Visit note: railway research group, wheel-rail contact

They need a linear stage that stands beside a track and carries a laser distance head along the rail. Distance against travel gives the angle between rig and rail. The head is then parked and reads the flanks of passing wheels.

**Given**
- Head: 97 x 75 x 30 mm, 0.55 kg with cable, reads 30 to 200 mm. Three through-holes for M4: two 67 mm apart, the third 88 mm from their line. Other customers will bring other heads.
- Supply: 24 V, 3.6 W, all of which the head uses.
- Ground: a loose chipboard panel, 600 x 300 mm, on ballast.

**Needed**
- 300 mm of travel, read electrically. The rig's angle must repeat within 0.5 mrad.
- Distance zero and travel reading checked on site, without tools.
- Beam 95 to 120 mm above the panel. Nothing more than 50 mm in front of the head's face.
- Each corner adjustable by 4 mm up and down.
- One person carries it: at most 5 kg and 900 x 220 x 150 mm, without cables and panel.
- It must not jam, wherever the moving part is pushed.
- Parked, it stays put under 60 N along the rail.

**Abuse**
- It is run into the end of its travel with 200 N, and people lean on the head or the frame with 200 N.
- Anything standing between head and rail gets knocked with 50 N.
- Drizzle, iron dust from brakes and rails, and the shaking of trains.

**Business**
We would build about five a year, each to order for a single customer, so nothing may depend on tooling that has to be paid back. Aim for 3,000 euros each in parts and labour, without the head and the electronics case.

# The design

**What the angle asks of the slide**

0.5 mrad over 300 mm is 0.15 mm of distance error. Only movement toward the rail matters much; height and position along the rail hardly change the reading. The hard cases are 200 N at the stops and on the head.

**A hand instead of a motor**

The head uses 24 V x 0.15 A = 3.6 W, the whole supply. A motor would need its own supply, a stop circuit and more mass. Speed doesn't matter, because travel is measured, so the operator pushes. I estimate the drag at 5 N: bushes, spring-loaded shoe and wipers.

**Two round rods, 12 mm thick**

A ball rail wants a flat, milled seat. A 455 x 190 x 10 mm aluminium base alone weighs 2.3 kg, and iron dust is bad for open ball tracks. Two ground, hardened rods held at their ends need no such base, and plain bushes tolerate dust better.

The guide rod locates the carriage. The rear rod, 89 mm behind it, only stops it from rolling. At mid-span a 12 mm rod gives 455³/(48 x 210,000 x 1,018) = 0.009 mm per newton. A side push at beam height, 67 mm above the guide rod, also rolls the carriage, which adds about as much: 0.02 mm per newton in all. Rods of 16 mm would cut this to a third, but add 0.63 kg. The pieces already come to about 4.6 kg, so that would go past the 5 kg. I keep 12 mm for now, which takes a light hand and stays open.

**A carriage that doesn't jam**

The milled aluminium carriage has an 82 mm boss with two flanged, oiled bronze bushes, 64 mm between centres. A hand on the back of the head pushes 108 mm from the rod. The slide locks only at a friction of 64/(2 x 108) = 0.30, more than twice that of an oiled bush. A felt ring outside each bush wipes the rod.

A second pair of bushes on the rear rod would bind unless the rods were exactly parallel. Instead an acetal shoe straddles that rod and floats sideways. A bronze leaf under the rod draws the upper jaw down with 6 N, so the head doesn't rattle.

The head stands on three posts on a 10 mm adapter plate. Another customer's head changes the adapter, not the carriage. The 14 mm posts bring the beam to 106 mm; without them it would lie at 92 mm, too low.

**Parking**

A short brass M8 screw presses on the guide rod between the bushes, which also takes up their play in the beam's direction. At 0.6 N m it presses with 0.6/(0.2 x 0.008) = 375 N, and two rubbing faces at 0.12 hold about 90 N. A push of 200 N on the knob's end bends the 6.2 mm neck to 107 MPa; drawn C360 brass yields at about 300.

**Reading the travel through iron dust**

A magnetic scale collects iron dust. A draw-wire sensor pulls on the carriage all the time. I choose a long-stroke inductive transducer: a closed tube with a loose plunger and a stroke of 310 mm. It costs length, so its tube starts 53 mm inside the far plate.

Two slit clamps hold the tube on a 20 mm aluminium profile, which is bought in lengths, sawn and anodised. The plunger is pinched in a coupling on a small rod end, which allows misalignment without lengthwise play.

**A zero that stays in the beam**

A loose gauge block would get lost. A fixed upright strip stands 35 mm from the head at the far end, inside the reading range. Its face checks the distance. The beam steps onto its edge 10 mm before the far stop, which checks the travel.

A knock of 50 N at its top gives 50 x 96/(40 x 1.2²/6) = about 500 MPa. Mild steel would stay bent, so the strip is spring stainless. Two dowels hold its place, and a spacer under the floor pan leads the knock into the far plate edgewise.

**Stops that spare the thin plates**

Bought rubber buffers sit on lugs of the two milled spacers under the profile. The blow goes into profile, shelf and foot blocks, not into the faces of the 3 mm end plates. If the hand is on the knob, 144 mm across from the buffer, each bush takes 200 x 144/64 = 450 N, or 3.1 MPa. The boss is still 11 mm from the far plate when the buffer is touched.

**A frame from folded sheet**

The price and the mass both point to zinc-plated DC01, laser-cut and bent: two end plates of 3 mm, and a low floor pan and a high shelf of 1.2 mm. Together they weigh under 1 kg and need no special tools. The shelf locates itself with tabs in slots. Blocks, spacers and adapter are milled from aluminium, and the clamps are turned and milled; all are anodised.

**Four feet on a loose panel**

Each foot is an M10 x 1 screw with a 40 mm knurled disc, a rubber pad and a lock disc, in stainless steel against the wet. On the field side it runs in an aluminium block. On the rail side it runs in a nut welded to a lug folded out of the end plate, which saves two blocks.

**Leads and order of assembly**

The head's 6 mm cable runs in loose slit conduit, and a loop on the ground takes up the travel. Both cables end in M12 plugs. Bonding leads join carriage, pan and guide rod, since oiled bushes and anodised parts conduct badly.

Shelf, blocks, spacers and profile go together first, then onto the near plate with the pan. The carriage, parked on its rod, is lowered between the buffers, and the far plate closes the frame. The rear rod is then pushed in through the far plate and the shoe, so it can also be drawn for service. Its eccentric seats raise or lower each end by 0.5 mm. Clamps, transducer, head, strip and feet follow. Screws that aren't settings get thread locker against the shaking.

**Check against the brief**

- Travel: met, 300 mm. The last 10 mm read the strip, which leaves 290 mm on the rail.
- Angle within 0.5 mrad: to be tested. With 0.03 mm of play in the bushes, it needs a side force under (0.15 - 0.03)/0.02 = 6 N at mid-span. If the operator's hand can't keep to that, the 16 mm rods must come in and their 0.63 kg be saved elsewhere.
- Head and supply: met for the head, which fits its three holes and takes all 3.6 W. The transducer is fed by the carrier amplifier in the electronics case, which therefore needs a supply of its own; the buyer has to be asked for it.
- Checks on site: met, by the strip's face and edge.
- Beam height: met, 101 to 111 mm over the levelling range.
- In front of the head: met, 42 mm, at the knob.
- Levelling: met, 5 mm each way. At full height the rail-side studs keep only about five turns, thanks to a sleeve that carries the nuts' thread on through the 3 mm lugs.
- Size: met, 815 x 192 x 135 mm with the feet fully out.
- Panel: met, the feet take up 531 x 166 mm of it.
- Mass: the pieces add up to about 4.6 kg. Under 5 kg, with about 0.4 kg left for the clamps and the empty bag of the hold-down; to be weighed.
- Jamming: to be tested with dirty rods. The slide locks from a friction of 0.30 with a hand on the head's back, and from 0.26 with a hand on the arm that drives the plunger, 125 mm from the rod.
- Parking: the screw holds about 90 N against 60 N; to be tested. The rig weighs only 45 N, so unless someone holds it, it slides on its panel first. That misses the target; the hold-down asked for below must cure it.
- Run into a stop: to be tested. 200 N also shifts a rig that weighs 45 N. At a guessed friction of 0.5, holding it would take 200/0.5 = 400 N of weight, about 36 kg of it stones. The brief wants the rig to survive this blow, not to stand still under it, so the angle has to be taken afresh after one.
- Lean on the frame: met on the profile between the foot blocks, where the shelf's web sees at most 200 x 425/4/(1.2 x 34²/6) = 92 MPa. Met on the rail side, where one lug may carry all 200 N. In 1.5 mm plate it would see about 340 MPa, so the end plates are 3 mm thick: 200 x 17/(27 x 3²/6) = 84 MPa. DC01 yields at 140 to 280 MPa. Missed on the end that overhangs the far plate: 200 N on the profile's end, about 80 mm outside the feet, is 16 N m, on the transducer's tip, about 300 mm outside, even 60 N m, and with the carriage at the far stop the rig's own 45 N, about 0.17 m inside the feet, hold only about 8 N m against tipping. The long transducer brings this with it. The frame must be clamped to the panel, and the panel held down by a bag filled with stones on site, at the near end, clear of the head's moving cable; how heavy, and whether tube and profile bear a lean on the tip, has to be worked out. The model below doesn't have the hold-down yet, and can't be released without it.
- Lean on the head: met. With 200 N on the head's middle at the near stop, the rail-side lug carries 120 N, and 120 x 17/(27 x 3²/6) = 50 MPa. The worst place is the corner of the head's front edge at the far stop: there the lug carries 200 x 130.5/126 x 442/491 = 186 N and sees 78 MPa. At mid-span the guide rod sees at most 200 x 455/4/170 = 134 MPa, and its steel bears more than twice that. Plate of 1.5 mm would see four times as much, about 200 MPa and 310 MPa, which is close to yield and beyond it.
- Knock on the strip: met for the strip, about 500 MPa, and at most 50 x 96/(33.4 x 1.2²/6) = 600 MPa across its first bolt hole, against roughly 1,000. But 50 N is more than the rig weighs, so a long push shifts or tips it, and the angle must then be read again. The hold-down must be sized for this too.
- Drizzle, dust and shaking: to be tested. Both rods lie open, and only the guide rod is wiped.
- Cost: not costed; parts and labour must be priced against the 3,000 euros before release. No piece needs a mould or die of its own. Folded sheet, plain bushes on bought shafting, the sawn profile and the hand drive serve it.

design.py (build123d, millimetres) builds the pieces and their assembly, and ends with product, the parts list, where each made piece names the folder of its shop programs. Its other words: bodies: what moves as one, the first standing still; joins: how the copies of a body hold; joints: a tree, each at 0 in the pose drawn; after: joints that move first; holds_by: the pair that keeps a setting, or hand, or load; lifted: off the floor for this move; stops: copies that meet at the end of a range; cables: drawn only; order: each copy with the way it comes from, and how far; show: about six seconds of the product at work; comes_out: pulls right out; beside: lies by the product; yearly: how many are made in a year; spec: the ratings, loads, sizes and flows of such a product; tools: tool points with their payload. Part 1 of 3:

FILE: design.py
"""Trackside laser scanning stage: a hand slide that carries a triangulation laser along a rail.

x runs along the rail from the inner face of the near end plate, y points to the rail,
and the floor is the loose panel on which the rig is set down.
"""
from math import cos, pi, radians, sin, tan

from build123d import *


# ---------------------------------------------------------------- threads and fasteners
PITCH = {3: 0.5, 4: 0.7, 5: 0.8, 6: 1, 8: 1.25, 10: 1}  # M10 is the fine thread
CLEAR = {3: 3.4, 4: 4.5, 5: 5.5, 6: 6.6}
SOCKET_HEAD = {3: (5.5, 2.5), 4: (7, 3), 5: (8.5, 4)}  # ISO 4762: head, key
PAN_HEAD = {3: (5.6, 2.4), 4: (8, 3.1)}  # ISO 7045: head, height
NUT = {3: (5.5, 2.4), 4: (7, 3.2), 6: (10, 5.2), 10: (16, 8.4)}  # ISO 4032: across flats, height
WASHER = {3: (3.2, 7, 0.5), 4: (4.3, 9, 0.8), 5: (5.3, 10, 1), 6: (6.4, 12, 1.6)}  # ISO 7089
LARGE_WASHER = (6.4, 18, 1.6)  # ISO 7093 M6
SUNK_HEAD = 11.2  # ISO 10642 M5
CLINCH_HOLE = 4.2  # for an M3 self-clinching nut
TAG_T = 0.3
POINT = 140  # angle of the drills' points

# ---------------------------------------------------------------- axes
SPAN = 455  # between the end plates
ROD_Y, ROD_Z, ROD_D = 19, 39, 12
REAR_Y, REAR_Z = -70, 47  # the same shafting as the guide rod
TRAVEL = (-100, 200)  # between the stops
LEVELLING = 5  # each way

# ---------------------------------------------------------------- feet
FOOT_D, FOOT_CHAMFER = 40, 0.8
KNURL_COUNT, KNURL_DEEP, KNURL_W, KNURL_LEAN = 60, 0.15, 1.6, 30  # diamond knurl on the discs' rims; its grooves are drawn flatter than they are pressed
PAD_D, PAD_T = 37, 2
DISC_T, LOCK_T = 9, 7
STUD_D, RAIL_STUD_L = 10, 21.5  # M10 x 1; it ends inside its nut, and keeps 5 full turns there at full height
NUT_SLEEVE_D, NUT_SLEEVE_L, NUT_PLAY = 13, 4.7, 0.2  # the foot nut's thread runs on through the lug
LOCK_RECESS = (14, 2)  # takes the end of that sleeve
FIELD_STUD_L = 27  # one diameter stays in the block at full height
DISC_RECESS = (28, 2.5)  # in the underside, so that a foot stands on its rim
STUD_SEAT, STUD_PRESS, STUD_SPIGOT_L = 8, 0.04, 6.3
LOCK_Z = PAD_T + DISC_T + LEVELLING
FRAME_Z = LOCK_Z + LOCK_T  # blocks and lugs stand on the lock discs
RAIL_FOOT_X, RAIL_FOOT_Y = -18, 6
FIELD_FOOT_X, FIELD_FOOT_Y = 21, -120

# ---------------------------------------------------------------- foot blocks
BLOCK_W, BLOCK_H, BLOCK_CHAMFER = 30, 39, 0.8
BLOCK_SCREW_Z = 44.5
WEB_SCREW_Z = 52
BLOCK_STUD_HOLE = (22, 24.5)  # thread, drill
BLOCK_SIDE_HOLE = (10.2, 12)  # thread, drill

# ---------------------------------------------------------------- shelf
SHEET_T, SHEET_R = 1.2, 1.2
SHELF_Z = FRAME_Z + BLOCK_H  # underside
SHELF_EDGE = FIELD_FOOT_Y - BLOCK_W / 2
WEB_Y = FIELD_FOOT_Y + BLOCK_W / 2  # the web's field side
WEB_BOTTOM = 29
TAB_W, TAB_L, TAB_PLAY = 6, 3, 0.3
TOP_TAB_Y, WEB_TAB_Z = -111, 33.5
BAY_AT, BAY_L, BAY_Y = 52, 44, -112  # the two large notches, from the middle
TONGUE_L, TONGUE_Y = 26, -116
NICK_AT, NICK_L, NICK_Y = 150, 36, -128  # the two small notches
EAR_L, EAR_W = 8, 3
SHELF_HOLE_D, SHELF_HOLE_X, SHELF_HOLE_Y, TONGUE_HOLE_Y = 2.5, 16, -115, -111
WEB_HOLE_AT, WEB_SLOT_AT, WEB_SLOT = (401, 38), (327, 41), (4, 6)  # as x and z
WEB_NOTCH_X, WEB_NOTCH = 392, (12, 2)  # in the lower edge

# ---------------------------------------------------------------- floor pan
PAN_Z = 32  # top
PAN_RAIL, PAN_FIELD, PAN_SKIRT, PAN_END = 5, -73, 9, 3
PAN_SCREW_Y, PAN_SCREW_Z = (-13, -64), 24.5
PAN_HOLE_AT, PAN_HOLE_D = (88, -2), 3
PAN_TAB_W, PAN_TAB_H = 12, 12.5
EARTH_AT = ((11, -9), (190, -38))

# ---------------------------------------------------------------- end plates
PLATE_T, PLATE_R = 3, 3  # one lug may carry a lean of 200 N
SPIGOT_D, SPIGOT_PLAY, LEAD_IN = 6, 0.04, 0.3  # the ends of both rods
LUG_Y, LUG_L, LUG_SLOT = (-6, 21), 28, 10.5
LUG_ROOT = FRAME_Z + PLATE_T + PLATE_R  # where the bend begins
PLATE_RIM = [  # y, z, from the lug over the top and back
    (LUG_Y[1], LUG_ROOT), (LUG_Y[1], 31), (27, 31), (27, 47), (-9, 47), (-12, 44), (-17, 44), (-17, 50), (-21, 50),
    (-22.5, 44), (-26.5, 44), (-29, 47), (-57, 47), (-60, 52), (-65, 54.5), (-65, 58.5), (-76, 58.5), (-76, 71.5), (-82, 71.5),
    (-85, 73), (-113, 73), (-118.5, 70), (-118.5, 66.5), (-121, 66.5), (-121, 69),
    (-136, 63), (-136, 51), (-130, 46), (-132, 41), (-132, 35), (-129, 30),
    (-135, 22), (-135, 17), (-132, 14), (-124, 14), (-121, 17), (-115, 18), (-114, 22), (-102, 22), (-97, 16.5),
    (-82, 16.5), (-80, 18), (-58, 18), (-56, 20.5), (-20, 20.5), (-17, 12.5), (LUG_Y[0] - 2, 12.5),
    (LUG_Y[0] - 2, 31), (LUG_Y[0], 31), (LUG_Y[0], LUG_ROOT)]
RIM_R = 0.8
WINDOW_AT, WINDOW, WINDOW_NIB = (-91, 46), (14, 30), (2.5, 4.5)  # the nib stands in its lower corner on the rail side
SPARE_HOLES, SPARE_D = ((-90, 68), (-90, 22.5), (-107.5, 39)), 2.5

# ---------------------------------------------------------------- rods and their seats
ROD_PLAY = 0.03  # f7 in the bushes
ROD_SPIGOT_L, ROD_RELIEF, ROD_END_L = 2.8, (3, 1.2), 9  # relief: diameter, width
SEAT_D, SEAT_T, SEAT_PILOT = 20, 2, 14
LOBE_R, LOBE_W, LOBE_ARC, LOBE_LEAN = 14.5, 9, 60, 35  # the screw stands in the middle of the slot
SEAT_THROW = 1  # it lies level, so the slot lifts or lowers the rod by 0.5
SEAT_Y, SEAT_Z = REAR_Y - SEAT_THROW, REAR_Z
SEAT_BORE_AT = (SEAT_THROW * sin(radians(LOBE_LEAN)), SEAT_THROW * cos(radians(LOBE_LEAN)))  # from the seat's middle, with the lobe along x
SEAT_SCREW = (SEAT_Y + LOBE_R * sin(radians(LOBE_LEAN)), SEAT_Z - LOBE_R * cos(radians(LOBE_LEAN)))
CLIP_GROOVE, CLIP_T, REAR_END_L = (4, 0.8), 0.7, 11  # groove for DIN 6799 4
CLIP_PLAY, REAR_CLEAR = 0.3, 0.5
CLIP_AT = 2 * PLATE_T + SEAT_T + CLIP_PLAY

# ---------------------------------------------------------------- profile, spacers, stops and clamps
BEAM_W, BEAM_L, BEAM_R, BEAM_BORE = 20, 535, 1.5, 4.2  # 20 series, slot 6
SLOT_W, SLOT_LIP, SLOT_ROOM, SLOT_DEEP, SLOT_WEB = 6.2, 1.6, 11.2, 6.4, 1.5
SPACER_L, SPACER_H, SPACER_R, SPACER_PITCH = 92, 12, 3, 70
SPACER_WINDOW = (52, 12)
SPACER_X = (78, SPAN - 78)
BEAM_Y, BEAM_Z = -116, SHELF_Z + SHEET_T + SPACER_H + BEAM_W / 2
BUFFER_D, BUFFER_TIP, BUFFER_H, BUFFER_PLATE = 20, 16.8, 10, 1.5  # bought, rubber bonded to a plate; 200 N squeeze it by 1.2
BUFFER_STUD, BUFFER_STUD_L = 6, 15
STOP_Y, STOP_Z = -91.5, 54.5  # the buffers' axis, between web and rear rod and under the link plate
STRIKER_X, STRIKER_W = 172, 19  # near face and size of the carriage's square striker, which covers a buffer's whole tip
STOP_X = STRIKER_X + TRAVEL[0]  # the near buffer's tip; the far buffer is its mirror image
STRIKER_L = SPAN - STOP_X - TRAVEL[1] - STRIKER_X
STOP_L, STOP_W, STOP_REACH, STOP_R = 9, 22, 9.5, 4.5  # a square lug hangs from an arm of each spacer and takes the stud
TUBE_D, TUBE_X, TUBE_L = 20, 402, 336
CLAMP_D, CLAMP_FLAT, CLAMP_CHAMFER = 34, 15.5, 1.5
CLAMP_BORE = TUBE_D + 0.1  # over the bought tube
SHORT_CLAMP_X, SHORT_CLAMP_L, LONG_CLAMP_X, LONG_CLAMP_L = 403, 33, 486, 50
# Each clamp's key enters a 20 series slot 6, which is extruded 6.05 to 6.35 wide. Both keys lie on the slot's lower lip, which lines the clamps up.
CLAMP_KEY_W, CLAMP_KEY_H, CLAMP_KEY_LEAD = 5.9, 1.2, 0.4
CLAMP_KEY_END, CLAMP_KEY_GAP = 2, 9  # it stops short of the clamp's ends, and is broken for the nut
CLAMP_HEAD, CLAMP_ACCESS, CLAMP_SINK_D = 10.7, 12.5, 12  # the countersunk screw under the tube
CLAMP_SINK = CLAMP_HEAD - (CLAMP_SINK_D - SUNK_HEAD) / 2
SLIT, PINCH_AT, PINCH_END, PINCH_SEAT, PINCH_BORE = 1, 13.3, 6, 4.5, 6
TUBE_Y = BEAM_Y + BEAM_W / 2 + CLAMP_FLAT

# ---------------------------------------------------------------- carriage
CARRIAGE_X, CARRIAGE_L = 195, 66  # the deck's middle and length
DECK_Z, DECK_T, DECK_RAIL, DECK_WAIST, DECK_FIELD, DECK_R = 68, 8, 14, -44, -72, 8.5
BOSS_W, BOSS_TOP, BOSS_L = 24, 55, 82  # at the far stop it is 11 from the plate, more than a buffer is high
BOSS_ENDS = (-CARRIAGE_L / 2, BOSS_L - CARRIAGE_L / 2)  # from the deck's middle
BUSH_D, BUSH_L = 15, 12  # one bore 15 H7 for both; the bush is sold with its oversize
FLANGE_D, FLANGE_T = 18, 1.5  # each bush is pressed home on its flange
WIPER_D, WIPER_T, WIPER_LIP, WIPER_MOUTH = 21, 2, 1, FLANGE_D + 0.4  # the groove and the lip in front of it
WIPER_SQUEEZE = 0.15  # soft oiled felt, which only wipes
BUSH_IN = WIPER_LIP + WIPER_T  # from the boss's end
LIGHT_AT, LIGHT, LIGHT_R = (CARRIAGE_X, -19), (28, 22), 5  # window in deck and adapter
DECK_SCREWS = [(CARRIAGE_X + dx, y) for dx, y in ((-22, 0), (-22, -38), (22, -12), (22, -38))]
DOWELS = [(CARRIAGE_X + dx, y) for dx, y in ((-22, -19), (22, -25))]
DOWEL_D, DOWEL_L, DOWEL_PRESS, DOWEL_PLAY = 4, 12, 0.02, 0.05
DOWEL_ROOM = 0.5  # under a dowel, where the reamer doesn't reach
SHOE_L, SHOE_Y, SHOE_H, SHOE_PLAY, SHOE_FLOAT = 32, (-78, -45), 23, 0.1, 1  # the lower jaws only back up the spring
SHOE_SCREW_Y = -50
SHOE_SCREWS = [(CARRIAGE_X + dx, SHOE_SCREW_Y) for dx in (-6, 6)]
SHOE_TOP = DECK_Z - DECK_T
ROD_R = (ROD_D - ROD_PLAY) / 2
LEAF_W, LEAF_T, LEAF_TIP, LEAF_SIDE = 20, 0.5, -74, 0.5
LEAF_BEND = 0.4  # the rod bends it down so far, which draws the upper jaw onto the rod with 6 N
LEAF_Z = REAR_Z - ROD_R + LEAF_BEND  # its top, on the floor of a channel in the shoe
KNOB_X = 183  # on the boss's rail side, between the bushes; it stays 9 short of the target strip
KNOB_THREAD, KNOB_THREAD_L, KNOB_RELIEF = 8, 12, (6.2, 2.5)  # relief: diameter, width
KNOB_D, KNOB_T, KNOB_CHAMFER = 20, 10, 0.8
TIP_D, TIP_L = 5.5, 2.5  # the knob's dog point
KNOB_L = TIP_L + KNOB_THREAD_L + KNOB_RELIEF[1] + KNOB_T
KNOB_PAD_W, KNOB_PAD_Y = 16, BUSH_D / 2 + KNOB_THREAD_L  # a pad on the boss holds all of the thread; its face, from the rod's axis

# ---------------------------------------------------------------- laser head and its mount
HEAD_X, HEAD_Y = 220, -27  # midway between the two corner holes
HEAD_W, HEAD_H, HEAD_EDGE, HEAD_LUG_R, HEAD_HOLE = 75, 30, 4, 5, 4.5
HEAD_HOLES = ((0, HEAD_W / 2 - HEAD_EDGE), (0, HEAD_EDGE - HEAD_W / 2), (-88, 0))
HEAD_END, HEAD_FRONT_CUT, HEAD_BACK_CUT = -83, 22, 14
HEAD_WALL, LID_T, LID_RIM = 2.5, 1, 0.5
# The head reads from 30 to 200: the target strip at 35, rail and wheels from 100 on. Its lens, 29 beside the beam, sees the spot at 34 to 8 degrees.
BEAM_OUT_X, FILTER_X, FILTER_L, OPTIC_Z, LOOK_ANGLE = -8, -32, 20, 14, 21
KEY_X, KEY_D, LAMP_X, LAMP_PITCH, LAMP_D = (-25, -11), 12, -48.5, 5.5, 2.6
KEYPAD_X, KEYPAD = -34, (64, 27, 0.2)  # the sunk field of keys and lamps
PCB_Z, PCB_T = 23, 1.6
GLAND_H = 19  # M12 x 1.5
ADAPTER_X, ADAPTER_T = 122, 10  # its near face
ADAPTER_END, ADAPTER_FIELD, ADAPTER_NOTCH_X = 228, -72, 167
ADAPTER_RIM = [(ADAPTER_X, 9), (205, 9), (210, 14), (ADAPTER_END, 14), (ADAPTER_END, ADAPTER_FIELD),
               (ADAPTER_NOTCH_X, ADAPTER_FIELD), (ADAPTER_NOTCH_X, -46), (155, -46), (138, -63), (138, ADAPTER_FIELD), (ADAPTER_X, ADAPTER_FIELD)]
ADAPTER_NOTCH_R, ADAPTER_CORNER_R = 3.5, 1
ADAPTER_BORE = (8, 4.4)  # counterbores
POCKETS, POCKET_DEEP = (((153, -17), (26, 42)), ((CARRIAGE_X, -53), (32, 24))), 7  # middle and size, in the underside
ADAPTER_MID = DECK_Z + ADAPTER_T / 2
POST_D, POST_H = 14, 14
SLEEVE_D, SLEEVE_H = 9, 4
HEAD_Z = DECK_Z + ADAPTER_T + POST_H
MOUNT_HOLES = [(HEAD_X + x, HEAD_Y + y) for x, y in HEAD_HOLES]

# ---------------------------------------------------------------- link to the plunger
LINK_T = 8
LINK_RIM = [(-36, DECK_Z), (-36, 85), (-45, 92.5), (-75, 92.5), (-81, 88.5), (-95.5, 88.5), (-95.5, DECK_Z)]  # y, z
LINK_SCREW_Y, LINK_HOLE = (-41, -67), (10, 12)  # thread, drill in the adapter
EYE_X = 131
EYE_D, EYE_T, EYE_BALL, EYE_W, EYE_REACH, EYE_THREAD = 12, 4.5, 7.94, 6, 27, 15  # rod end M3
PIN_D, PIN_L, PIN_SEAT, PIN_PLAY, PIN_FLAT = 10, 14, 6, 0.04, 2
PIN_Z = BEAM_Z - EYE_W / 2 - PIN_FLAT
COUPLING_X, COUPLING_L, COUPLING_H, COUPLING_Y = 150, 34, 10, (-5, 9)
COUPLING_SCREWS, COUPLING_SCREW_Y = (7, 20, 27), 5.5
COUPLING_THREAD, COUPLING_GRIP = 10, 18
PLUNGER_X = COUPLING_X + COUPLING_L - COUPLING_GRIP + 1

# ---------------------------------------------------------------- travel transducer
# A long-stroke half bridge: one arm is a measuring winding as long as the stroke, the other a short reference coil in the cap.
# The core always reaches out of the winding's mouth, so the signal rises with the tip's depth: 9 to 309 of the winding's 319.
NOSE_L, CAP_PLUG, CAP_L, OUTLET_L = 8, 4, 21, 18
BOBBIN_X, BOBBIN_FLANGE = TUBE_X + 1 + NOSE_L, 2
BOBBIN_L = TUBE_X + TUBE_L - CAP_PLUG - BOBBIN_X
REFERENCE_D, REFERENCE_L, REFERENCE_IN = 13, 10, 5  # it has a fixed core of its own
PLUNGER_D, PLUNGER_L, CORE_L = 4, 355, 330

# ---------------------------------------------------------------- forked bracket and target strip
FORK_Y, FORK_PITCH = -7, 7  # its first screw, and the step to the second
FORK_SIDE, FORK_BOTTOM, FORK_TOP, FORK_FLANGE = (6, -15), -6, 21, 8
FORK_T, FORK_R = 1.5, 1.5
FORK_GAP, FORK_VALLEY, FORK_HOLE = 8, 13, (6, 8)  # thread, drill in the adapter
STRIP_X, STRIP_Y, STRIP_W, STRIP_H, STRIP_LEG = 422, 47, 40, 97, 118
STRIP_BOLT_Y = (-19, -38)  # the shoe passes beside the second
STRIP_DOWEL_X, STRIP_DOWEL_DEEP = 14, 8  # from the bolts; a dowel in each arm of the spacer holds the strip's edge within 0.1
STRIP_DOWELS = [(STRIP_DOWEL_X, y) for y in PAN_SCREW_Y]
STRIP_SLOT = 1  # the second dowel stands in a slot, so much longer than wide, which takes up the error in their pitch
STRIP_T, STRIP_R = 1.2, 5  # spring strip, which comes back from a knock
STAND_W, STAND_H, STAND_ARM, STAND_R = 20, 10, 11, 5.5  # the spacer under the pan, with two arms to the far plate
STAND_Y = (PAN_SCREW_Y[1] - STAND_ARM / 2, PAN_SCREW_Y[0] + STAND_ARM / 2)
STAND_END = SPAN - SHEET_T - STRIP_X  # where its arms meet the pan's tabs, from the bolts
STAND_CHAMFER, STAND_HOLE = 1, (9, 11)  # clears the tabs' bends; thread, drill
STAND_Z = PAN_Z - SHEET_T - STAND_H
STRIP_Z = STAND_Z - STRIP_T  # underside

# ---------------------------------------------------------------- cables and conduit
CABLE_D = 6
CONDUIT_D, CONDUIT_ROOT, CONDUIT_WALL, CONDUIT_PITCH, CONDUIT_RIBS, CONDUIT_SLIT = 20, 17, 0.5, 4, 44, 0.5
CONDUIT_END, CONDUIT_SLOPE = (153, -352), 13  # where it reaches the floor
PLUG_L, PLUG_D = 55, 20

BASE = (Align.CENTER, Align.CENTER, Align.MIN)
HANG = (Align.CENTER, Align.CENTER, Align.MAX)
UP, DOWN = (0, 0, 0), (180, 0, 0)  # where a piece's z axis points
TO_FAR, TO_NEAR, TO_RAIL, TO_FIELD = (0, 90, 0), (0, -90, 0), (-90, 0, 0), (90, 0, 0)


# ================================================================ shared features
def section(*points, plane=Plane.XZ):
    """A closed outline of straight lines; on XZ it is half of a turned piece, as radius and height."""
    with BuildSketch(plane) as outline:
        with BuildLine():
            Polyline(*points, close=True)
        make_face()
    return outline.sketch


def ring_section(bore, outside, length, outer=0.3, inner=0.3):
    """Half of a ring that stands on z = 0, with its four edges chamfered."""
    a, b = bore / 2, outside / 2
    return section((a + inner, 0), (b - outer, 0), (b, outer), (b, length - outer), (b - outer, length),
                   (a + inner, length), (a, length - inner), (a, inner))


def bend_section(plane, centre, radius, thickness, quadrant):
    """A right-angle bend in sheet, seen along its line."""
    with BuildSketch(plane) as bend:
        with Locations(centre):
            Circle(radius + thickness)
            Circle(radius, mode=Mode.SUBTRACT)
            Rectangle(10, 10, align=[Align.MIN if way > 0 else Align.MAX for way in quadrant], mode=Mode.INTERSECT)
    return bend.sketch


def tapped_hole(d, thread, drilled):
    """A blind tapped hole that runs down from z = 0 and ends in the drill's point."""
    core = (d - PITCH[d]) / 2
    with BuildPart() as hole:
        revolve(section((0, 0), (d / 2, 0), (d / 2, -thread), (core, -thread), (core, -drilled),
                        (0, -drilled - core / tan(radians(POINT / 2)))), Axis.Z)
    return hole.part


# ================================================================ chassis
def end_plate_face(rod_hole=SPIGOT_D, seat_hole=SEAT_PILOT):
    """The upright part of an end plate, as y and z."""
    with BuildSketch() as face:
        with BuildLine():
            Polyline(*PLATE_RIM, close=True)
        make_face()
        fillet([v for v in face.vertices() if abs(v.Y - LUG_ROOT) > 0.1], RIM_R)
        with Locations(WINDOW_AT):
            RectangleRounded(*WINDOW, RIM_R, mode=Mode.SUBTRACT)
            with Locations((WINDOW[0] / 2, -WINDOW[1] / 2)):
                RectangleRounded(2 * WINDOW_NIB[0], 2 * WINDOW_NIB[1], RIM_R)
        with Locations((TOP_TAB_Y, SHELF_Z + SHEET_T / 2)):
            Rectangle(TAB_W + TAB_PLAY, SHEET_T + TAB_PLAY, mode=Mode.SUBTRACT)
        with Locations((WEB_Y + SHEET_T / 2, WEB_TAB_Z)):
            Rectangle(SHEET_T + TAB_PLAY, TAB_W + TAB_PLAY, mode=Mode.SUBTRACT)
        for d, places in ((rod_hole, [(ROD_Y, ROD_Z)]), (seat_hole, [(SEAT_Y, SEAT_Z)]), (SPARE_D, SPARE_HOLES),
                          (CLEAR[5], [(FIELD_FOOT_Y, BLOCK_SCREW_Z)]), (CLEAR[3], [(y, PAN_SCREW_Z) for y in PAN_SCREW_Y]),
                          (CLINCH_HOLE, [SEAT_SCREW])):
            with Locations(*places):
                Circle(d / 2, mode=Mode.SUBTRACT)
    return face.sketch


def lug_face():
    """The slotted lug that stands on the rail-side foot, as x and y."""
    with BuildSketch() as lug:
        with Locations((-LUG_L, LUG_Y[0])):
            Rectangle(LUG_L - PLATE_T - PLATE_R, LUG_Y[1] - LUG_Y[0], align=Align.MIN)
        with Locations((RAIL_FOOT_X - LUG_L / 2, RAIL_FOOT_Y)):
            SlotCenterToCenter(LUG_L, LUG_SLOT, mode=Mode.SUBTRACT)
        with Locations((RAIL_FOOT_X, RAIL_FOOT_Y)):  # locates the nut's sleeve
            Circle((NUT_SLEEVE_D + NUT_PLAY) / 2, mode=Mode.SUBTRACT)
        fillet(lug.vertices().group_by(Axis.X)[0], 1.5)
    return lug.sketch


def make_near_plate():
    with BuildPart() as plate:
        extrude(Plane.YZ * end_plate_face(), PLATE_T, dir=(-1, 0, 0))
        extrude(bend_section(Plane.XZ.offset(-LUG_Y[0]), (-PLATE_T - PLATE_R, LUG_ROOT), PLATE_R, PLATE_T, (1, -1)),
                LUG_Y[1] - LUG_Y[0], dir=(0, 1, 0))
        extrude(Plane.XY.offset(FRAME_Z) * lug_face(), PLATE_T, dir=(0, 0, 1))
        with Locations(Location((0, ROD_Y, ROD_Z), TO_FAR)):
            CounterSinkHole(SPIGOT_D / 2, SPIGOT_D / 2 + LEAD_IN, PLATE_T, 90)
    return plate.part


def make_far_plate():
    with BuildPart() as plate:
        add(make_near_plate().mirror(Plane.YZ))
    return plate.part


def shelf_top_face():
    """The level part of the shelf about its middle, as x and y."""
    root = WEB_Y - SHEET_R
    with BuildSketch() as top:
        with Locations((0, SHELF_EDGE)):
            Rectangle(SPAN, root - SHELF_EDGE, align=(Align.CENTER, Align.MIN))
        with Locations((0, TOP_TAB_Y)):
            Rectangle(SPAN + 2 * TAB_L, TAB_W)
        for side in (-1, 1):
            bay, nick = side * BAY_AT, side * NICK_AT
            with Locations((bay, SHELF_EDGE + EAR_W)):
                Rectangle(BAY_L, BAY_Y - SHELF_EDGE - EAR_W, align=(Align.CENTER, Align.MIN), mode=Mode.SUBTRACT)
            with Locations((bay, SHELF_EDGE)):
                Rectangle(BAY_L - 2 * EAR_L, 2 * EAR_W, mode=Mode.SUBTRACT)
            with Locations((bay, TONGUE_Y)):
                Rectangle(TONGUE_L, root - TONGUE_Y, align=(Align.CENTER, Align.MIN))
            with Locations((nick, SHELF_EDGE + EAR_W)):
                Rectangle(NICK_L, NICK_Y - SHELF_EDGE - EAR_W, align=(Align.CENTER, Align.MIN), mode=Mode.SUBTRACT)
            with Locations((nick + side * EAR_L / 2, SHELF_EDGE)):
                Rectangle(NICK_L - EAR_L, 2 * EAR_W, mode=Mode.SUBTRACT)
            with Locations((bay, TONGUE_HOLE_Y), (side * (SPAN / 2 - SHELF_HOLE_X), SHELF_HOLE_Y)):
                Circle(SHELF_HOLE_D / 2, mode=Mode.SUBTRACT)
        with Locations(*[(x - SPAN / 2, BEAM_Y) for x in SPACER_SCREWS]):
            Circle(CLEAR[5] / 2, mode=Mode.SUBTRACT)
    return top.sketch


def shelf_web_face():
    """The upright part of the shelf, as x and z."""
    with BuildSketch() as web:
        with Locations((0, WEB_BOTTOM)):
            Rectangle(SPAN, SHELF_Z - SHEET_R - WEB_BOTTOM, align=(Align.CENTER, Align.MIN))
        with Locations((0, WEB_TAB_Z)):
            Rectangle(SPAN + 2 * TAB_L, TAB_W)
        with Locations((0, WEB_SCREW_Z)):
            with GridLocations(SPAN - BLOCK_W, 1, 2, 1):
                Circle(CLEAR[4] / 2, mode=Mode.SUBTRACT)
        with Locations((-SPAN / 2, 0)):
            with Locations(WEB_HOLE_AT):
                Circle(SHELF_HOLE_D / 2, mode=Mode.SUBTRACT)
            with Locations(WEB_SLOT_AT):
                RectangleRounded(*WEB_SLOT, RIM_R, mode=Mode.SUBTRACT)
            with Locations((WEB_NOTCH_X, WEB_BOTTOM)):
                Rectangle(*WEB_NOTCH, align=(Align.CENTER, Align.MIN), mode=Mode.SUBTRACT)
    return web.sketch


SPACER_SCREWS = [x + side * SPACER_PITCH / 2 for x in SPACER_X for side in (-1, 1)]


def make_shelf():
    with BuildPart() as shelf:
        extrude(Plane.XY.offset(SHELF_Z) * shelf_top_face(), SHEET_T, dir=(0, 0, 1))
        extrude(bend_section(Plane.YZ, (WEB_Y - SHEET_R, SHELF_Z - SHEET_R), SHEET_R, SHEET_T, (1, 1)), SPAN / 2, both=True)
        extrude(Plane.XZ.offset(-WEB_Y) * shelf_web_face(), SHEET_T, dir=(0, 1, 0))
    return shelf.part


def pan_top_face():
    """The level part of the floor pan, as x and y."""
    bend = SHEET_R + SHEET_T
    with BuildSketch() as top:
        with Locations((PAN_END, PAN_FIELD + bend)):
            Rectangle(SPAN - 2 * PAN_END, PAN_RAIL - PAN_FIELD - 2 * bend, align=Align.MIN)
        with Locations(*[(SPAN / 2, y) for y in PAN_SCREW_Y]):
            Rectangle(SPAN - 2 * bend, PAN_TAB_W)
        with Locations(*[(STRIP_X, y) for y in STRIP_BOLT_Y]):
            Circle(CLEAR[6] / 2, mode=Mode.SUBTRACT)
        with Locations(*EARTH_AT):
            Circle(CLINCH_HOLE / 2, mode=Mode.SUBTRACT)
        with Locations(PAN_HOLE_AT):
            Circle(PAN_HOLE_D / 2, mode=Mode.SUBTRACT)
    return top.sketch


def make_floor_pan():
    bend = SHEET_R + SHEET_T
    root, length = PAN_Z - bend, SPAN - 2 * PAN_END
    with BuildPart() as pan:
        extrude(Plane.XY.offset(PAN_Z) * pan_top_face(), SHEET_T, dir=(0, 0, -1))
        for edge, way in ((PAN_RAIL, 1), (PAN_FIELD, -1)):  # skirts
            extrude(bend_section(Plane.YZ.offset(SPAN / 2), (edge - way * bend, root), SHEET_R, SHEET_T, (way, 1)), length / 2, both=True)
            with Locations((SPAN / 2, edge - way * SHEET_T / 2, root)):
                Box(length, SHEET_T, PAN_SKIRT - bend, align=HANG)
        for end, way in ((0, -1), (SPAN, 1)):  # tabs for the end plates
            for y in PAN_SCREW_Y:
                extrude(bend_section(Plane.XZ.offset(-y), (end - way * bend, root), SHEET_R, SHEET_T, (way, 1)), PAN_TAB_W / 2, both=True)
                with Locations((end - way * SHEET_T / 2, y, root)):
                    Box(SHEET_T, PAN_TAB_W, PAN_TAB_H - bend, align=HANG)
        for end, way, d in ((0, TO_NEAR, CLINCH_HOLE), (SPAN, TO_FAR, CLEAR[3])):  # the far screws go on into the strip's spacer
            with Locations(*[Location((end, y, PAN_SCREW_Z), way) for y in PAN_SCREW_Y]):
                Hole(d / 2, SHEET_T)
    return pan.part


def make_near_block():
    middle = BLOCK_W / 2 - FIELD_FOOT_X  # the origin is on the stud's axis
    with BuildPart() as block:
        with BuildSketch():
            with Locations((middle, 0)):
                Rectangle(BLOCK_W, BLOCK_W)
        extrude(amount=BLOCK_H)
        chamfer(block.edges().group_by(Axis.Z)[-1], BLOCK_CHAMFER)  # clears the shelf's bend
        with Locations(Location((0, 0, 0), DOWN)):
            add(tapped_hole(STUD_D, *BLOCK_STUD_HOLE), mode=Mode.SUBTRACT)
        with Locations(Location((-FIELD_FOOT_X, 0, BLOCK_SCREW_Z - FRAME_Z), TO_NEAR)):
            add(tapped_hole(5, *BLOCK_SIDE_HOLE), mode=Mode.SUBTRACT)
        with Locations(Location((middle, BLOCK_W / 2, WEB_SCREW_Z - FRAME_Z), TO_RAIL)):
            add(tapped_hole(4, *BLOCK_SIDE_HOLE), mode=Mode.SUBTRACT)
    return block.part


def make_far_block():
    with BuildPart() as block:
        add(make_near_block().mirror(Plane.YZ))
    return block.part


# ================================================================ feet
def knurled_disc(bore, thickness):
    r, flank = FOOT_D / 2, KNURL_W / 2
    with BuildPart() as groove:
        extrude(section((r - KNURL_DEEP, 0), (r, flank), (r + 1, 0), (r, -flank), plane=Plane.XY), thickness, both=True)
    with BuildPart() as disc:
        revolve(ring_section(bore, FOOT_D, thickness, FOOT_CHAMFER), Axis.Z)
        for lean in (-KNURL_LEAN, KNURL_LEAN):
            with PolarLocations(0, KNURL_COUNT):
                with Locations(Location((0, 0, thickness / 2), (lean, 0, 0))):
                    add(groove.part, mode=Mode.SUBTRACT)
    return disc.part


def make_foot_disc():
    with BuildPart() as disc:
        add(knurled_disc(STUD_SEAT, DISC_T))
        Cylinder(DISC_RECESS[0] / 2, DISC_RECESS[1], align=BASE, mode=Mode.SUBTRACT)
    return disc.part


def make_lock_disc():
    with BuildPart() as disc:  # tapped M10 x 1 and greased
        add(knurled_disc(STUD_D, LOCK_T))
        with Locations((0, 0, LOCK_T)):
            Cylinder(LOCK_RECESS[0] / 2, LOCK_RECESS[1], align=HANG, mode=Mode.SUBTRACT)
    return disc.part


def make_foot_nut():
    """A hexagon nut with a sleeve under it, tapped M10 x 1 right through. Welded to the lug, it is the thread of a rail-side foot."""
    across, height = NUT[STUD_D]
    r, sleeve, flat = STUD_D / 2, NUT_SLEEVE_D / 2, across / 2
    with BuildPart() as body:
        revolve(section((r + LEAD_IN, -NUT_SLEEVE_L), (sleeve - LEAD_IN, -NUT_SLEEVE_L), (sleeve, LEAD_IN - NUT_SLEEVE_L), (sleeve, 0),
                        (flat + 1.5, 0), (flat + 1.5, height - 1), (flat - 0.2, height), (r + LEAD_IN, height), (r, height - LEAD_IN),
                        (r, LEAD_IN - NUT_SLEEVE_L)), Axis.Z)
        with BuildSketch():
            RegularPolygon(flat, 6, major_radius=False)
        extrude(amount=height, both=True, mode=Mode.INTERSECT)
    return body.part


def foot_stud(length):
    spigot, r = (STUD_SEAT + STUD_PRESS) / 2, STUD_D / 2
    with BuildPart() as stud:  # the spigot is knurled for the disc's torque, and drawn smooth
        revolve(section((0, -STUD_SPIGOT_L), (spigot - 0.3, -STUD_SPIGOT_L), (spigot, 0.8 - STUD_SPIGOT_L), (spigot, 0), (r - 0.4, 0),
                        (r, 0.4), (r, length - 0.8), (r - 0.8, length), (0, length)), Axis.Z)
    return stud.part


def make_field_stud():
    return foot_stud(FIELD_STUD_L)


def make_rail_stud():
    return foot_stud(RAIL_STUD_L)


def make_foot_pad():
    with BuildPart() as pad:
        with BuildSketch():
            Circle(PAD_D / 2)
            Circle(DISC_RECESS[0] / 2 - 1, mode=Mode.SUBTRACT)
        extrude(amount=PAD_T)
    return pad.part


# ================================================================ rods
def guide_rod_end():
    """Radius and distance from the shoulder, from the body to the tip: spigot, relief, M4."""
    r, spigot, relief = ROD_R, (SPIGOT_D - SPIGOT_PLAY) / 2, ROD_SPIGOT_L + ROD_RELIEF[1]
    return [(r, -0.5), (r - 0.5, 0), (spigot, 0), (spigot, ROD_SPIGOT_L - 0.2), (spigot - 0.2, ROD_SPIGOT_L), (ROD_RELIEF[0] / 2, ROD_SPIGOT_L),
            (ROD_RELIEF[0] / 2, relief), (2, relief), (2, ROD_END_L - 0.5), (1.5, ROD_END_L), (0, ROD_END_L)]


def rear_rod_end():
    """Radius and distance from the plate's inner face: shoulder, journal and clip groove."""
    r, spigot, root, groove_end = ROD_R, (SPIGOT_D - SPIGOT_PLAY) / 2, CLIP_GROOVE[0] / 2, CLIP_AT + CLIP_GROOVE[1]
    return [(r, -REAR_CLEAR - 1), (r - 1, -REAR_CLEAR), (spigot, -REAR_CLEAR), (spigot, CLIP_AT), (root, CLIP_AT), (root, groove_end),
            (spigot, groove_end), (spigot, REAR_END_L - 0.5), (spigot - 0.5, REAR_END_L), (0, REAR_END_L)]


def make_guide_rod():
    with BuildPart() as rod:
        revolve(section(*[(r, -z) for r, z in guide_rod_end()[::-1]], *[(r, SPAN + z) for r, z in guide_rod_end()]), Axis.Z)
    return rod.part


def make_rear_rod():
    with BuildPart() as rod:
        revolve(section(*[(r, -z) for r, z in rear_rod_end()[::-1]], *[(r, SPAN + z) for r, z in rear_rod_end()]), Axis.Z)
    return rod.part


def lobe_slot(width):
    with BuildSketch() as slot:
        with BuildLine():
            arc = CenterArc((0, 0), LOBE_R, -LOBE_ARC / 2, LOBE_ARC)
        SlotArc(arc, width)
    return slot.sketch


def seat_face():
    """The flange of a rod seat: a disc with a lobe along +x."""
    with BuildSketch() as flange:
        Circle(SEAT_D / 2)
        add(lobe_slot(LOBE_W + 0.6))
        fillet([v for v in flange.vertices() if abs(Vector(v).length - SEAT_D / 2) < 0.01 and v.X > 0], 2.2)
    return flange.sketch


def make_rod_seat():
    """It has a pilot on each face, so that one piece lies the same way round on both end plates."""
    with BuildPart() as seat:
        Cylinder((SEAT_PILOT - SPIGOT_PLAY) / 2, SEAT_T + 2 * PLATE_T)
        chamfer(seat.edges().filter_by(GeomType.CIRCLE), LEAD_IN)
        extrude(seat_face(), SEAT_T / 2, both=True)
        extrude(lobe_slot(CLEAR[3]), SEAT_T, both=True, mode=Mode.SUBTRACT)
        with Locations(SEAT_BORE_AT):
            Hole(SPIGOT_D / 2)
    return seat.part


# ================================================================ profile, spacers and clamps
def beam_face():
    edge, web = BEAM_W / 2, SLOT_WEB / 2 / sin(radians(45))
    lip, floor = edge - SLOT_LIP, edge - SLOT_DEEP
    half = [(edge, SLOT_W / 2), (lip, SLOT_W / 2), (lip, SLOT_ROOM / 2), (SLOT_ROOM / 2 + web, SLOT_ROOM / 2), (floor, floor - web)]
    with BuildSketch() as profile:
        RectangleRounded(BEAM_W, BEAM_W, BEAM_R)
        with PolarLocations(0, 4):
            Polygon(*half, *[(x, -y) for x, y in half[::-1]], align=None, mode=Mode.SUBTRACT)
        Circle(BEAM_BORE / 2, mode=Mode.SUBTRACT)
    return profile.sketch


def make_beam():
    with BuildPart() as beam:
        extrude(beam_face(), BEAM_L, dir=(0, 0, 1))
    return beam.part


STOP_FACE = STOP_X - BUFFER_H - SPACER_X[0]  # of the lug, from the spacer's middle
STOP_AT = (STOP_Y - BEAM_Y, STOP_Z - SHELF_Z - SHEET_T)  # the stud, as y and z from the middle of the spacer's underside


def spacer_face():
    with BuildSketch() as face:
        RectangleRounded(SPACER_L, BEAM_W, SPACER_R)
        with Locations((STOP_FACE, 0)):
            Rectangle(STOP_L, STOP_AT[0] + STOP_W / 2, align=(Align.MAX, Align.MIN))
        fillet([v for v in face.vertices() if abs(v.Y - BEAM_W / 2) < 0.01 and abs(v.X - STOP_FACE) < STOP_L + 0.01], STOP_R)
    return face.sketch


def spacer_window():
    with BuildSketch() as window:
        RectangleRounded(*SPACER_WINDOW, LIGHT_R)
    return window.sketch


def make_spacer():
    """Its lug carries a buffer: the blow goes into profile, shelf and foot blocks, past the end plates."""
    with BuildPart() as spacer:
        extrude(spacer_face(), SPACER_H, dir=(0, 0, 1))
        extrude(spacer_window(), SPACER_H, dir=(0, 0, 1), mode=Mode.SUBTRACT)
        with GridLocations(SPACER_PITCH, 1, 2, 1):
            Hole(CLEAR[5] / 2)
        with Locations((STOP_FACE, BEAM_W / 2 + STOP_REACH, 0)):  # the link plate passes over the lug
            Box(STOP_L, STOP_W, SPACER_H, align=(Align.MAX, Align.MIN, Align.MIN), mode=Mode.SUBTRACT)
        with Locations(Location((STOP_FACE, *STOP_AT), TO_FAR)):
            Box(STOP_W, STOP_W, STOP_L, align=HANG)
            CounterSinkHole(BUFFER_STUD / 2, BUFFER_STUD / 2 + LEAD_IN, STOP_L, 90)  # M6
    return spacer.part


def make_far_spacer():
    with BuildPart() as spacer:
        add(make_spacer().mirror(Plane.YZ))
    return spacer.part


def pinch_places(length):
    return (PINCH_END, length - PINCH_END)


def pinch_seats(length):
    """The seats of the pinch screws' heads. They are open toward the rail, which leaves no skin beside them."""
    with BuildSketch(Plane.YZ.offset(-PINCH_SEAT)) as seats:
        with Locations(*[(PINCH_AT + PINCH_BORE / 2, z) for z in pinch_places(length)]):
            SlotCenterToCenter(PINCH_BORE, PINCH_BORE)
    return seats.sketch


def key_faces(length):
    """The two lengths of a clamp's key, on its flat. Their flank toward +x lies on the slot's lower lip."""
    run = (length - CLAMP_KEY_GAP) / 2 - CLAMP_KEY_END
    with BuildSketch(Plane.XZ.offset(CLAMP_FLAT)) as keys:
        with Locations(((SLOT_W - CLAMP_KEY_W) / 2, length / 2)):
            with GridLocations(1, run + CLAMP_KEY_GAP, 1, 2):
                Rectangle(CLAMP_KEY_W, run)
    return keys.sketch


def clamp(length):
    """A slit collar along z. Its flat and key, toward -y, lie on the profile; the slit is at +y, and the pinch screws come from -x."""
    middle = length / 2
    with BuildPart() as collar:
        revolve(ring_section(CLAMP_BORE, CLAMP_D, length, CLAMP_CHAMFER, 0.5), Axis.Z)
        split(bisect_by=Plane.XZ.offset(CLAMP_FLAT), keep=Keep.BOTTOM)
        extrude(key_faces(length), CLAMP_KEY_H, dir=(0, -1, 0))
        chamfer(collar.edges().group_by(Axis.Y)[0], CLAMP_KEY_LEAD)
        Box(SLIT, CLAMP_D, length, align=(Align.CENTER, Align.MIN, Align.MIN), mode=Mode.SUBTRACT)
        with Locations(Location((0, -CLAMP_SINK, middle), TO_RAIL)):
            Cylinder(CLAMP_ACCESS / 2, CLAMP_D, align=BASE, mode=Mode.SUBTRACT)
            Cone(0, CLAMP_SINK_D / 2, CLAMP_SINK_D / 2, align=HANG, mode=Mode.SUBTRACT)
            Hole(CLEAR[5] / 2, CLAMP_FLAT - CLAMP_SINK)
        extrude(pinch_seats(length), CLAMP_D, dir=(-1, 0, 0), mode=Mode.SUBTRACT)
        with Locations(*[Location((-PINCH_SEAT, PINCH_AT, z), TO_NEAR) for z in pinch_places(length)]):
            Hole(CLEAR[3] / 2, PINCH_SEAT)
            Hole(3 / 2, CLAMP_D)  # M3
    return collar.part


def make_short_clamp():
    return clamp(SHORT_CLAMP_L)


def make_long_clamp():
    return clamp(LONG_CLAMP_L)


# ================================================================ carriage
def on_carriage(places, z=0):
    """The carriage and the adapter have their origin over the guide rod, at the carriage's middle."""
    return [(x - CARRIAGE_X, y - ROD_Y, z) for x, y in places]


def light_face():
    with BuildSketch() as window:
        with Locations(*on_carriage([LIGHT_AT])):
            RectangleRounded(*LIGHT, LIGHT_R)
    return window.sketch


def carriage_face():
    """Seen from above: the long boss with the parking screw's pad, the deck, its tongue over the shoe, and the striker."""
    near, far = BOSS_ENDS
    half, waist, field, tongue = BOSS_W / 2, DECK_WAIST - ROD_Y, DECK_FIELD - ROD_Y, SHOE_L / 2
    striker, tip = STRIKER_X - CARRIAGE_X, STOP_Y - STRIKER_W / 2 - ROD_Y
    knob, pad, foot = KNOB_X - CARRIAGE_X, KNOB_PAD_W / 2, KNOB_PAD_W / 2 + KNOB_PAD_Y - half
    corners = [(near, half), (near, waist), (striker, waist), (striker, tip), (striker + STRIKER_L, tip), (striker + STRIKER_L, field),
               (tongue, field), (tongue, waist), (-near, waist), (-near, -half), (far, -half), (far, half),
               (knob + foot, half), (knob + pad, KNOB_PAD_Y), (knob - pad, KNOB_PAD_Y), (knob - foot, half)]
    with BuildSketch() as face:
        Polygon(*corners, align=None)
        fillet([v for v in face.vertices() if Vector(v) in [Vector(corners[k]) for k in (2, 5, 7, 9, 12, 15)]], DECK_R)
    return face.sketch


def make_carriage():
    top, under, boss, half = DECK_Z - ROD_Z, SHOE_TOP - ROD_Z, BOSS_TOP - ROD_Z, BOSS_W / 2
    tip, heel, low = STOP_Y - STRIKER_W / 2 - ROD_Y, STOP_Y + STRIKER_W / 2 - ROD_Y, STOP_Z - STRIKER_W / 2 - ROD_Z  # of the striker
    r, mouth, groove, floor, (near, far) = BUSH_D / 2, WIPER_MOUTH / 2, WIPER_D / 2, BUSH_IN + FLANGE_T, BOSS_ENDS
    seat = [(0, 0), (0, mouth), (WIPER_LIP, mouth), (WIPER_LIP, groove), (BUSH_IN, groove), (BUSH_IN, mouth),
            (floor, mouth), (floor, r + LEAD_IN), (floor + LEAD_IN, r)]  # lip, wiper's groove, seat for the bush's flange, lead-in
    with BuildPart() as carriage:
        extrude(section((KNOB_PAD_Y, -half), (KNOB_PAD_Y, boss), (DECK_RAIL - ROD_Y, boss), (DECK_RAIL - ROD_Y, top), (tip, top), (tip, low),
                        (heel, low), (heel, under), (-half, under), (-half, -half), plane=Plane.YZ), BOSS_L, both=True)
        extrude(carriage_face(), top, both=True, mode=Mode.INTERSECT)
        revolve(section(*[(near + x, y) for x, y in seat], *[(far - x, y) for x, y in seat[::-1]], plane=Plane.XY), Axis.X, mode=Mode.SUBTRACT)
        extrude(light_face(), top, dir=(0, 0, 1), mode=Mode.SUBTRACT)
        for d, places, depth in ((4, DECK_SCREWS, DECK_T), (3, SHOE_SCREWS, DECK_T), (DOWEL_D - DOWEL_PRESS, DOWELS, DOWEL_L / 2 + DOWEL_ROOM)):
            with Locations(*on_carriage(places, top)):
                Hole(d / 2, depth)
        with Locations(Location((KNOB_X - CARRIAGE_X, KNOB_PAD_Y, 0), TO_RAIL)):
            CounterSinkHole(KNOB_THREAD / 2, KNOB_THREAD / 2 + LEAD_IN, KNOB_PAD_Y, 90)  # M8, for the parking screw
    return carriage.part


def make_shoe():
    """The rear rod's axis is its origin. The upper jaw rides on the rod, and the slot lets the rod float sideways."""
    top, field, rail = SHOE_TOP - REAR_Z, SHOE_Y[0] - REAR_Y, SHOE_Y[1] - REAR_Y
    with BuildPart() as shoe:
        with Locations((0, field, top)):
            Box(SHOE_L, rail - field, SHOE_H, align=(Align.CENTER, Align.MIN, Align.MAX))
        with Locations((0, field, ROD_R)):
            Box(SHOE_L, ROD_R + SHOE_FLOAT - field, 2 * ROD_R + SHOE_PLAY, align=(Align.CENTER, Align.MIN, Align.MAX), mode=Mode.SUBTRACT)
        with Locations((0, field, LEAF_Z - REAR_Z)):  # the channel for the spring and the screws' heads
            Box(LEAF_W + 2 * LEAF_SIDE, rail - field, SHOE_H, align=(Align.CENTER, Align.MIN, Align.MAX), mode=Mode.SUBTRACT)
        with Locations(*[(x - CARRIAGE_X, y - REAR_Y, 0) for x, y in SHOE_SCREWS]):
            Hole(CLEAR[3] / 2)
    return shoe.part


def make_shoe_spring():
    with BuildPart() as leaf:
        with BuildSketch():
            with Locations((0, LEAF_TIP - REAR_Y)):
                RectangleRounded(LEAF_W, SHOE_Y[1] - LEAF_TIP, 1, align=(Align.CENTER, Align.MIN))
            with Locations(*[(x - CARRIAGE_X, y - REAR_Y) for x, y in SHOE_SCREWS]):
                Circle(CLEAR[3] / 2, mode=Mode.SUBTRACT)
        extrude(amount=LEAF_T)
    return leaf.part


def make_felt_wiper():
    with BuildPart() as wiper:
        with BuildSketch():
            Circle((WIPER_D + WIPER_SQUEEZE) / 2)
            Circle((ROD_D - WIPER_SQUEEZE) / 2, mode=Mode.SUBTRACT)
        extrude(amount=WIPER_T)
    return wiper.part

def make_parking_screw():
    """Short and thick: a hand that pushes the carriage by it with 200 N bends its neck to 115 MPa at most."""
    head, neck, r, shank_r, point = KNOB_L - KNOB_T, KNOB_RELIEF[0] / 2, KNOB_D / 2, KNOB_THREAD / 2, TIP_D / 2
    lead, shank_end = (shank_r - point) / 2, TIP_L + KNOB_THREAD_L
    with BuildPart() as screw:  # M8, in brass to spare the rod; the head is knurled, and drawn smooth
        revolve(section((0, 0), (point, 0), (point, TIP_L - lead), (shank_r, TIP_L + lead), (shank_r, shank_end), (neck, shank_end), (neck, head),
                        (r - KNOB_CHAMFER, head), (r, head + KNOB_CHAMFER), (r, KNOB_L - KNOB_CHAMFER), (r - KNOB_CHAMFER, KNOB_L), (0, KNOB_L)), Axis.Z)
    return screw.part


def adapter_face():
    corners = on_carriage(ADAPTER_RIM)
    inside = [Vector(corners[k]) for k in (1, 6, 7, 8)]
    with BuildSketch() as face:
        with BuildLine():
            Polyline(*corners, close=True)
        make_face()
        fillet([v for v in face.vertices() if Vector(v) not in inside], ADAPTER_CORNER_R)
        fillet([v for v in face.vertices() if Vector(v) in inside], ADAPTER_NOTCH_R)
    return face.sketch


def pocket_face(middle, size):
    with BuildSketch() as pocket:
        with Locations(*on_carriage([middle])):
            RectangleRounded(*size, LIGHT_R)
    return pocket.sketch


FORK_SCREW_Y = (FORK_Y, FORK_Y - FORK_PITCH)


def make_adapter():
    with BuildPart() as adapter:
        extrude(adapter_face(), ADAPTER_T, dir=(0, 0, 1))
        extrude(light_face(), ADAPTER_T, dir=(0, 0, 1), mode=Mode.SUBTRACT)
        for pocket in POCKETS:
            extrude(pocket_face(*pocket), POCKET_DEEP, dir=(0, 0, 1), mode=Mode.SUBTRACT)
        with Locations(*on_carriage(DECK_SCREWS, ADAPTER_T)):
            CounterBoreHole(CLEAR[4] / 2, ADAPTER_BORE[0] / 2, ADAPTER_BORE[1])
        with Locations(*on_carriage(DOWELS, ADAPTER_T)):
            Hole((DOWEL_D + DOWEL_PLAY) / 2)
        with Locations(*on_carriage(MOUNT_HOLES, ADAPTER_T)):
            Hole(4 / 2)  # M4
        for d, depths, ys in ((4, LINK_HOLE, LINK_SCREW_Y), (3, FORK_HOLE, FORK_SCREW_Y)):
            with Locations(*[Location(p, TO_NEAR) for p in on_carriage([(ADAPTER_X, y) for y in ys], ADAPTER_T / 2)]):
                add(tapped_hole(d, *depths), mode=Mode.SUBTRACT)
    return adapter.part


def make_post():
    with BuildPart() as post:
        revolve(ring_section(CLEAR[4], POST_D, POST_H), Axis.Z)
    return post.part


def make_screw_sleeve():
    with BuildPart() as sleeve:
        revolve(ring_section(CLEAR[4], SLEEVE_D, SLEEVE_H), Axis.Z)
    return sleeve.part


# ================================================================ link to the plunger
def link_face():
    """As y and z from the link pin's axis."""
    corners = [(y - TUBE_Y, z - PIN_Z) for y, z in LINK_RIM]
    with BuildSketch() as face:
        with BuildLine():
            Polyline(*corners, close=True)
        make_face()
        fillet([v for v in face.vertices() if Vector(v) == Vector(corners[4])], 3.5)  # the cutter's corner
    return face.sketch


def make_link_plate():
    with BuildPart() as link:
        extrude(link_face(), LINK_T, dir=(0, 0, 1))
        Hole(PIN_SEAT / 2)
        with Locations(*[(y - TUBE_Y, ADAPTER_MID - PIN_Z) for y in LINK_SCREW_Y]):
            Hole(CLEAR[4] / 2)
        with Locations(Location((0, 0, LINK_T / 2), TO_RAIL)):
            Cylinder(4 / 2, PIN_Z, align=BASE, mode=Mode.SUBTRACT)  # M4, onto the pin's flat
    return link.part


def make_link_pin():
    r, shank = PIN_D / 2, (PIN_SEAT - PIN_PLAY) / 2
    with BuildPart() as pin:
        revolve(section((0, -LINK_T), (shank - 0.4, -LINK_T), (shank, 0.4 - LINK_T), (shank, 0), (r, 0), (r, PIN_L - 0.4), (r - 0.4, PIN_L), (0, PIN_L)), Axis.Z)
        split(bisect_by=Plane.XZ.offset(-PIN_FLAT), keep=Keep.TOP)
        with Locations(Location((0, 0, EYE_X - ADAPTER_X), TO_RAIL)):
            Hole(3 / 2)  # M3
    return pin.part


def make_coupling():
    with BuildPart() as coupling:
        with Locations((0, COUPLING_Y[0], 0)):
            Box(COUPLING_L, COUPLING_Y[1] - COUPLING_Y[0], COUPLING_H, align=(Align.MIN, Align.MIN, Align.CENTER))
        with Locations(Location((0, 0, 0), TO_NEAR)):
            Hole(3 / 2, COUPLING_THREAD)  # M3, for the rod end
            Hole((3 - PITCH[3]) / 2)
        with Locations(Location((COUPLING_L, 0, 0), TO_FAR)):
            Hole(PLUNGER_D / 2, COUPLING_GRIP)
        Box(COUPLING_L, COUPLING_Y[1], SLIT, align=(Align.MIN, Align.MIN, Align.CENTER), mode=Mode.SUBTRACT)
        with Locations(*[(x, COUPLING_SCREW_Y, COUPLING_H / 2) for x in COUPLING_SCREWS]):
            Hole(CLEAR[3] / 2, COUPLING_H / 2)
            Hole(3 / 2)  # M3
    return coupling.part


# ================================================================ forked bracket and target strip
def fork_face():
    """The upright part of the bracket, as y and z from its first screw."""
    root = FORK_SIDE[1] + FORK_T + FORK_R
    with BuildSketch() as face:
        with Locations((root, FORK_BOTTOM)):
            Rectangle(FORK_SIDE[0] - root, FORK_TOP - FORK_BOTTOM, align=Align.MIN)
        with Locations((-FORK_GAP / 2, FORK_TOP)):
            SlotOverall(2 * (FORK_TOP - FORK_VALLEY), FORK_GAP, rotation=90, mode=Mode.SUBTRACT)
        fillet([v for v in face.vertices() if v.X > root + 0.1 and (v.Y > FORK_TOP - 0.1 or v.Y < 0)], 1.5)
        with Locations((0, 0), (-FORK_PITCH, 0)):
            Circle(CLEAR[3] / 2, mode=Mode.SUBTRACT)
    return face.sketch


def make_forked_bracket():
    bend, height = FORK_T + FORK_R, FORK_TOP - FORK_BOTTOM
    with BuildPart() as bracket:
        extrude(Plane.YZ * fork_face(), FORK_T, dir=(-1, 0, 0))
        extrude(bend_section(Plane.XY.offset(FORK_BOTTOM), (-bend, FORK_SIDE[1] + bend), FORK_R, FORK_T, (1, -1)), height, dir=(0, 0, 1))
        with Locations((-FORK_FLANGE, FORK_SIDE[1], FORK_BOTTOM)):
            Box(FORK_FLANGE - bend, FORK_T, height, align=Align.MIN)
    return bracket.part


STRIP_HOLE_AT, STRIP_SLOT_AT = [(x, y - STRIP_Y) for x, y in STRIP_DOWELS]


def strip_slot_face(width):
    with BuildSketch() as slot:
        with Locations(STRIP_SLOT_AT):
            SlotCenterToCenter(STRIP_SLOT, width, rotation=90)
    return slot.sketch


def strip_leg_face(dowel_hole=DOWEL_D + DOWEL_PLAY):
    with BuildSketch() as leg:
        with Locations((0, -STRIP_LEG)):
            Rectangle(STRIP_W, STRIP_LEG - STRIP_T - STRIP_R, align=(Align.CENTER, Align.MIN))
        with Locations(*[(0, y - STRIP_Y) for y in STRIP_BOLT_Y]):
            Circle(CLEAR[6] / 2, mode=Mode.SUBTRACT)
        with Locations(STRIP_HOLE_AT):
            Circle(dowel_hole / 2, mode=Mode.SUBTRACT)
        add(strip_slot_face(dowel_hole), mode=Mode.SUBTRACT)
    return leg.sketch


def make_target_strip():
    """Its matt face is the zero of the distance reading. The step at its edge, 10 before the buffer is touched, checks the travel reading."""
    bend = STRIP_T + STRIP_R
    with BuildPart() as strip:
        extrude(strip_leg_face(), STRIP_T, dir=(0, 0, 1))
        extrude(bend_section(Plane.YZ, (-bend, bend), STRIP_R, STRIP_T, (1, -1)), STRIP_W / 2, both=True)
        with Locations((0, -STRIP_T / 2, bend)):
            Box(STRIP_W, STRIP_T, STRIP_H - bend, align=BASE)
    return strip.part


def stand_face():
    """A bar around the strip's bolts, with an arm to each far tab of the pan; x runs from the bolts."""
    with BuildSketch() as face:
        with Locations((-STAND_W / 2, STAND_Y[0])):
            Rectangle(STAND_W / 2 + STAND_END, STAND_Y[1] - STAND_Y[0], align=Align.MIN)
        with Locations((STAND_W / 2, STAND_Y[0] + STAND_ARM)):
            RectangleRounded(2 * STAND_END, STAND_Y[1] - STAND_Y[0] - 2 * STAND_ARM, STAND_R, align=Align.MIN, mode=Mode.SUBTRACT)
    return face.sketch


def make_strip_spacer():
    """It leads a knock on the strip into the far plate, edgewise, so that the pan doesn't bend."""
    with BuildPart() as spacer:
        extrude(stand_face(), STAND_H, dir=(0, 0, 1))
        chamfer(spacer.edges().group_by(Axis.Z)[-1], STAND_CHAMFER)
        with Locations(*[(0, y) for y in STRIP_BOLT_Y]):
            Hole(CLEAR[6] / 2)
        with Locations(*[Location((STAND_END, y, PAN_SCREW_Z - STAND_Z), TO_FAR) for y in PAN_SCREW_Y]):
            add(tapped_hole(3, *STAND_HOLE), mode=Mode.SUBTRACT)
        with Locations(*[Location((x, y, 0), DOWN) for x, y in STRIP_DOWELS]):
            Hole((DOWEL_D - DOWEL_PRESS) / 2, STRIP_DOWEL_DEEP + DOWEL_ROOM)
    return spacer.part


# ================================================================ bought: laser head
GLAND_AT = (HEAD_END + HEAD_BACK_CUT / 2, (HEAD_BACK_CUT - HEAD_W) / 2, HEAD_H / 2)
GLAND_SEAT = Location(Plane(GLAND_AT, x_dir=(0, 0, 1), z_dir=(-1, -1, 0)))
RECEIVER = Location(Plane((FILTER_X, HEAD_W / 2, OPTIC_Z), x_dir=(cos(radians(LOOK_ANGLE)), -sin(radians(LOOK_ANGLE)), 0),
                          z_dir=(-sin(radians(LOOK_ANGLE)), -cos(radians(LOOK_ANGLE)), 0)))  # z runs inward along the line of sight
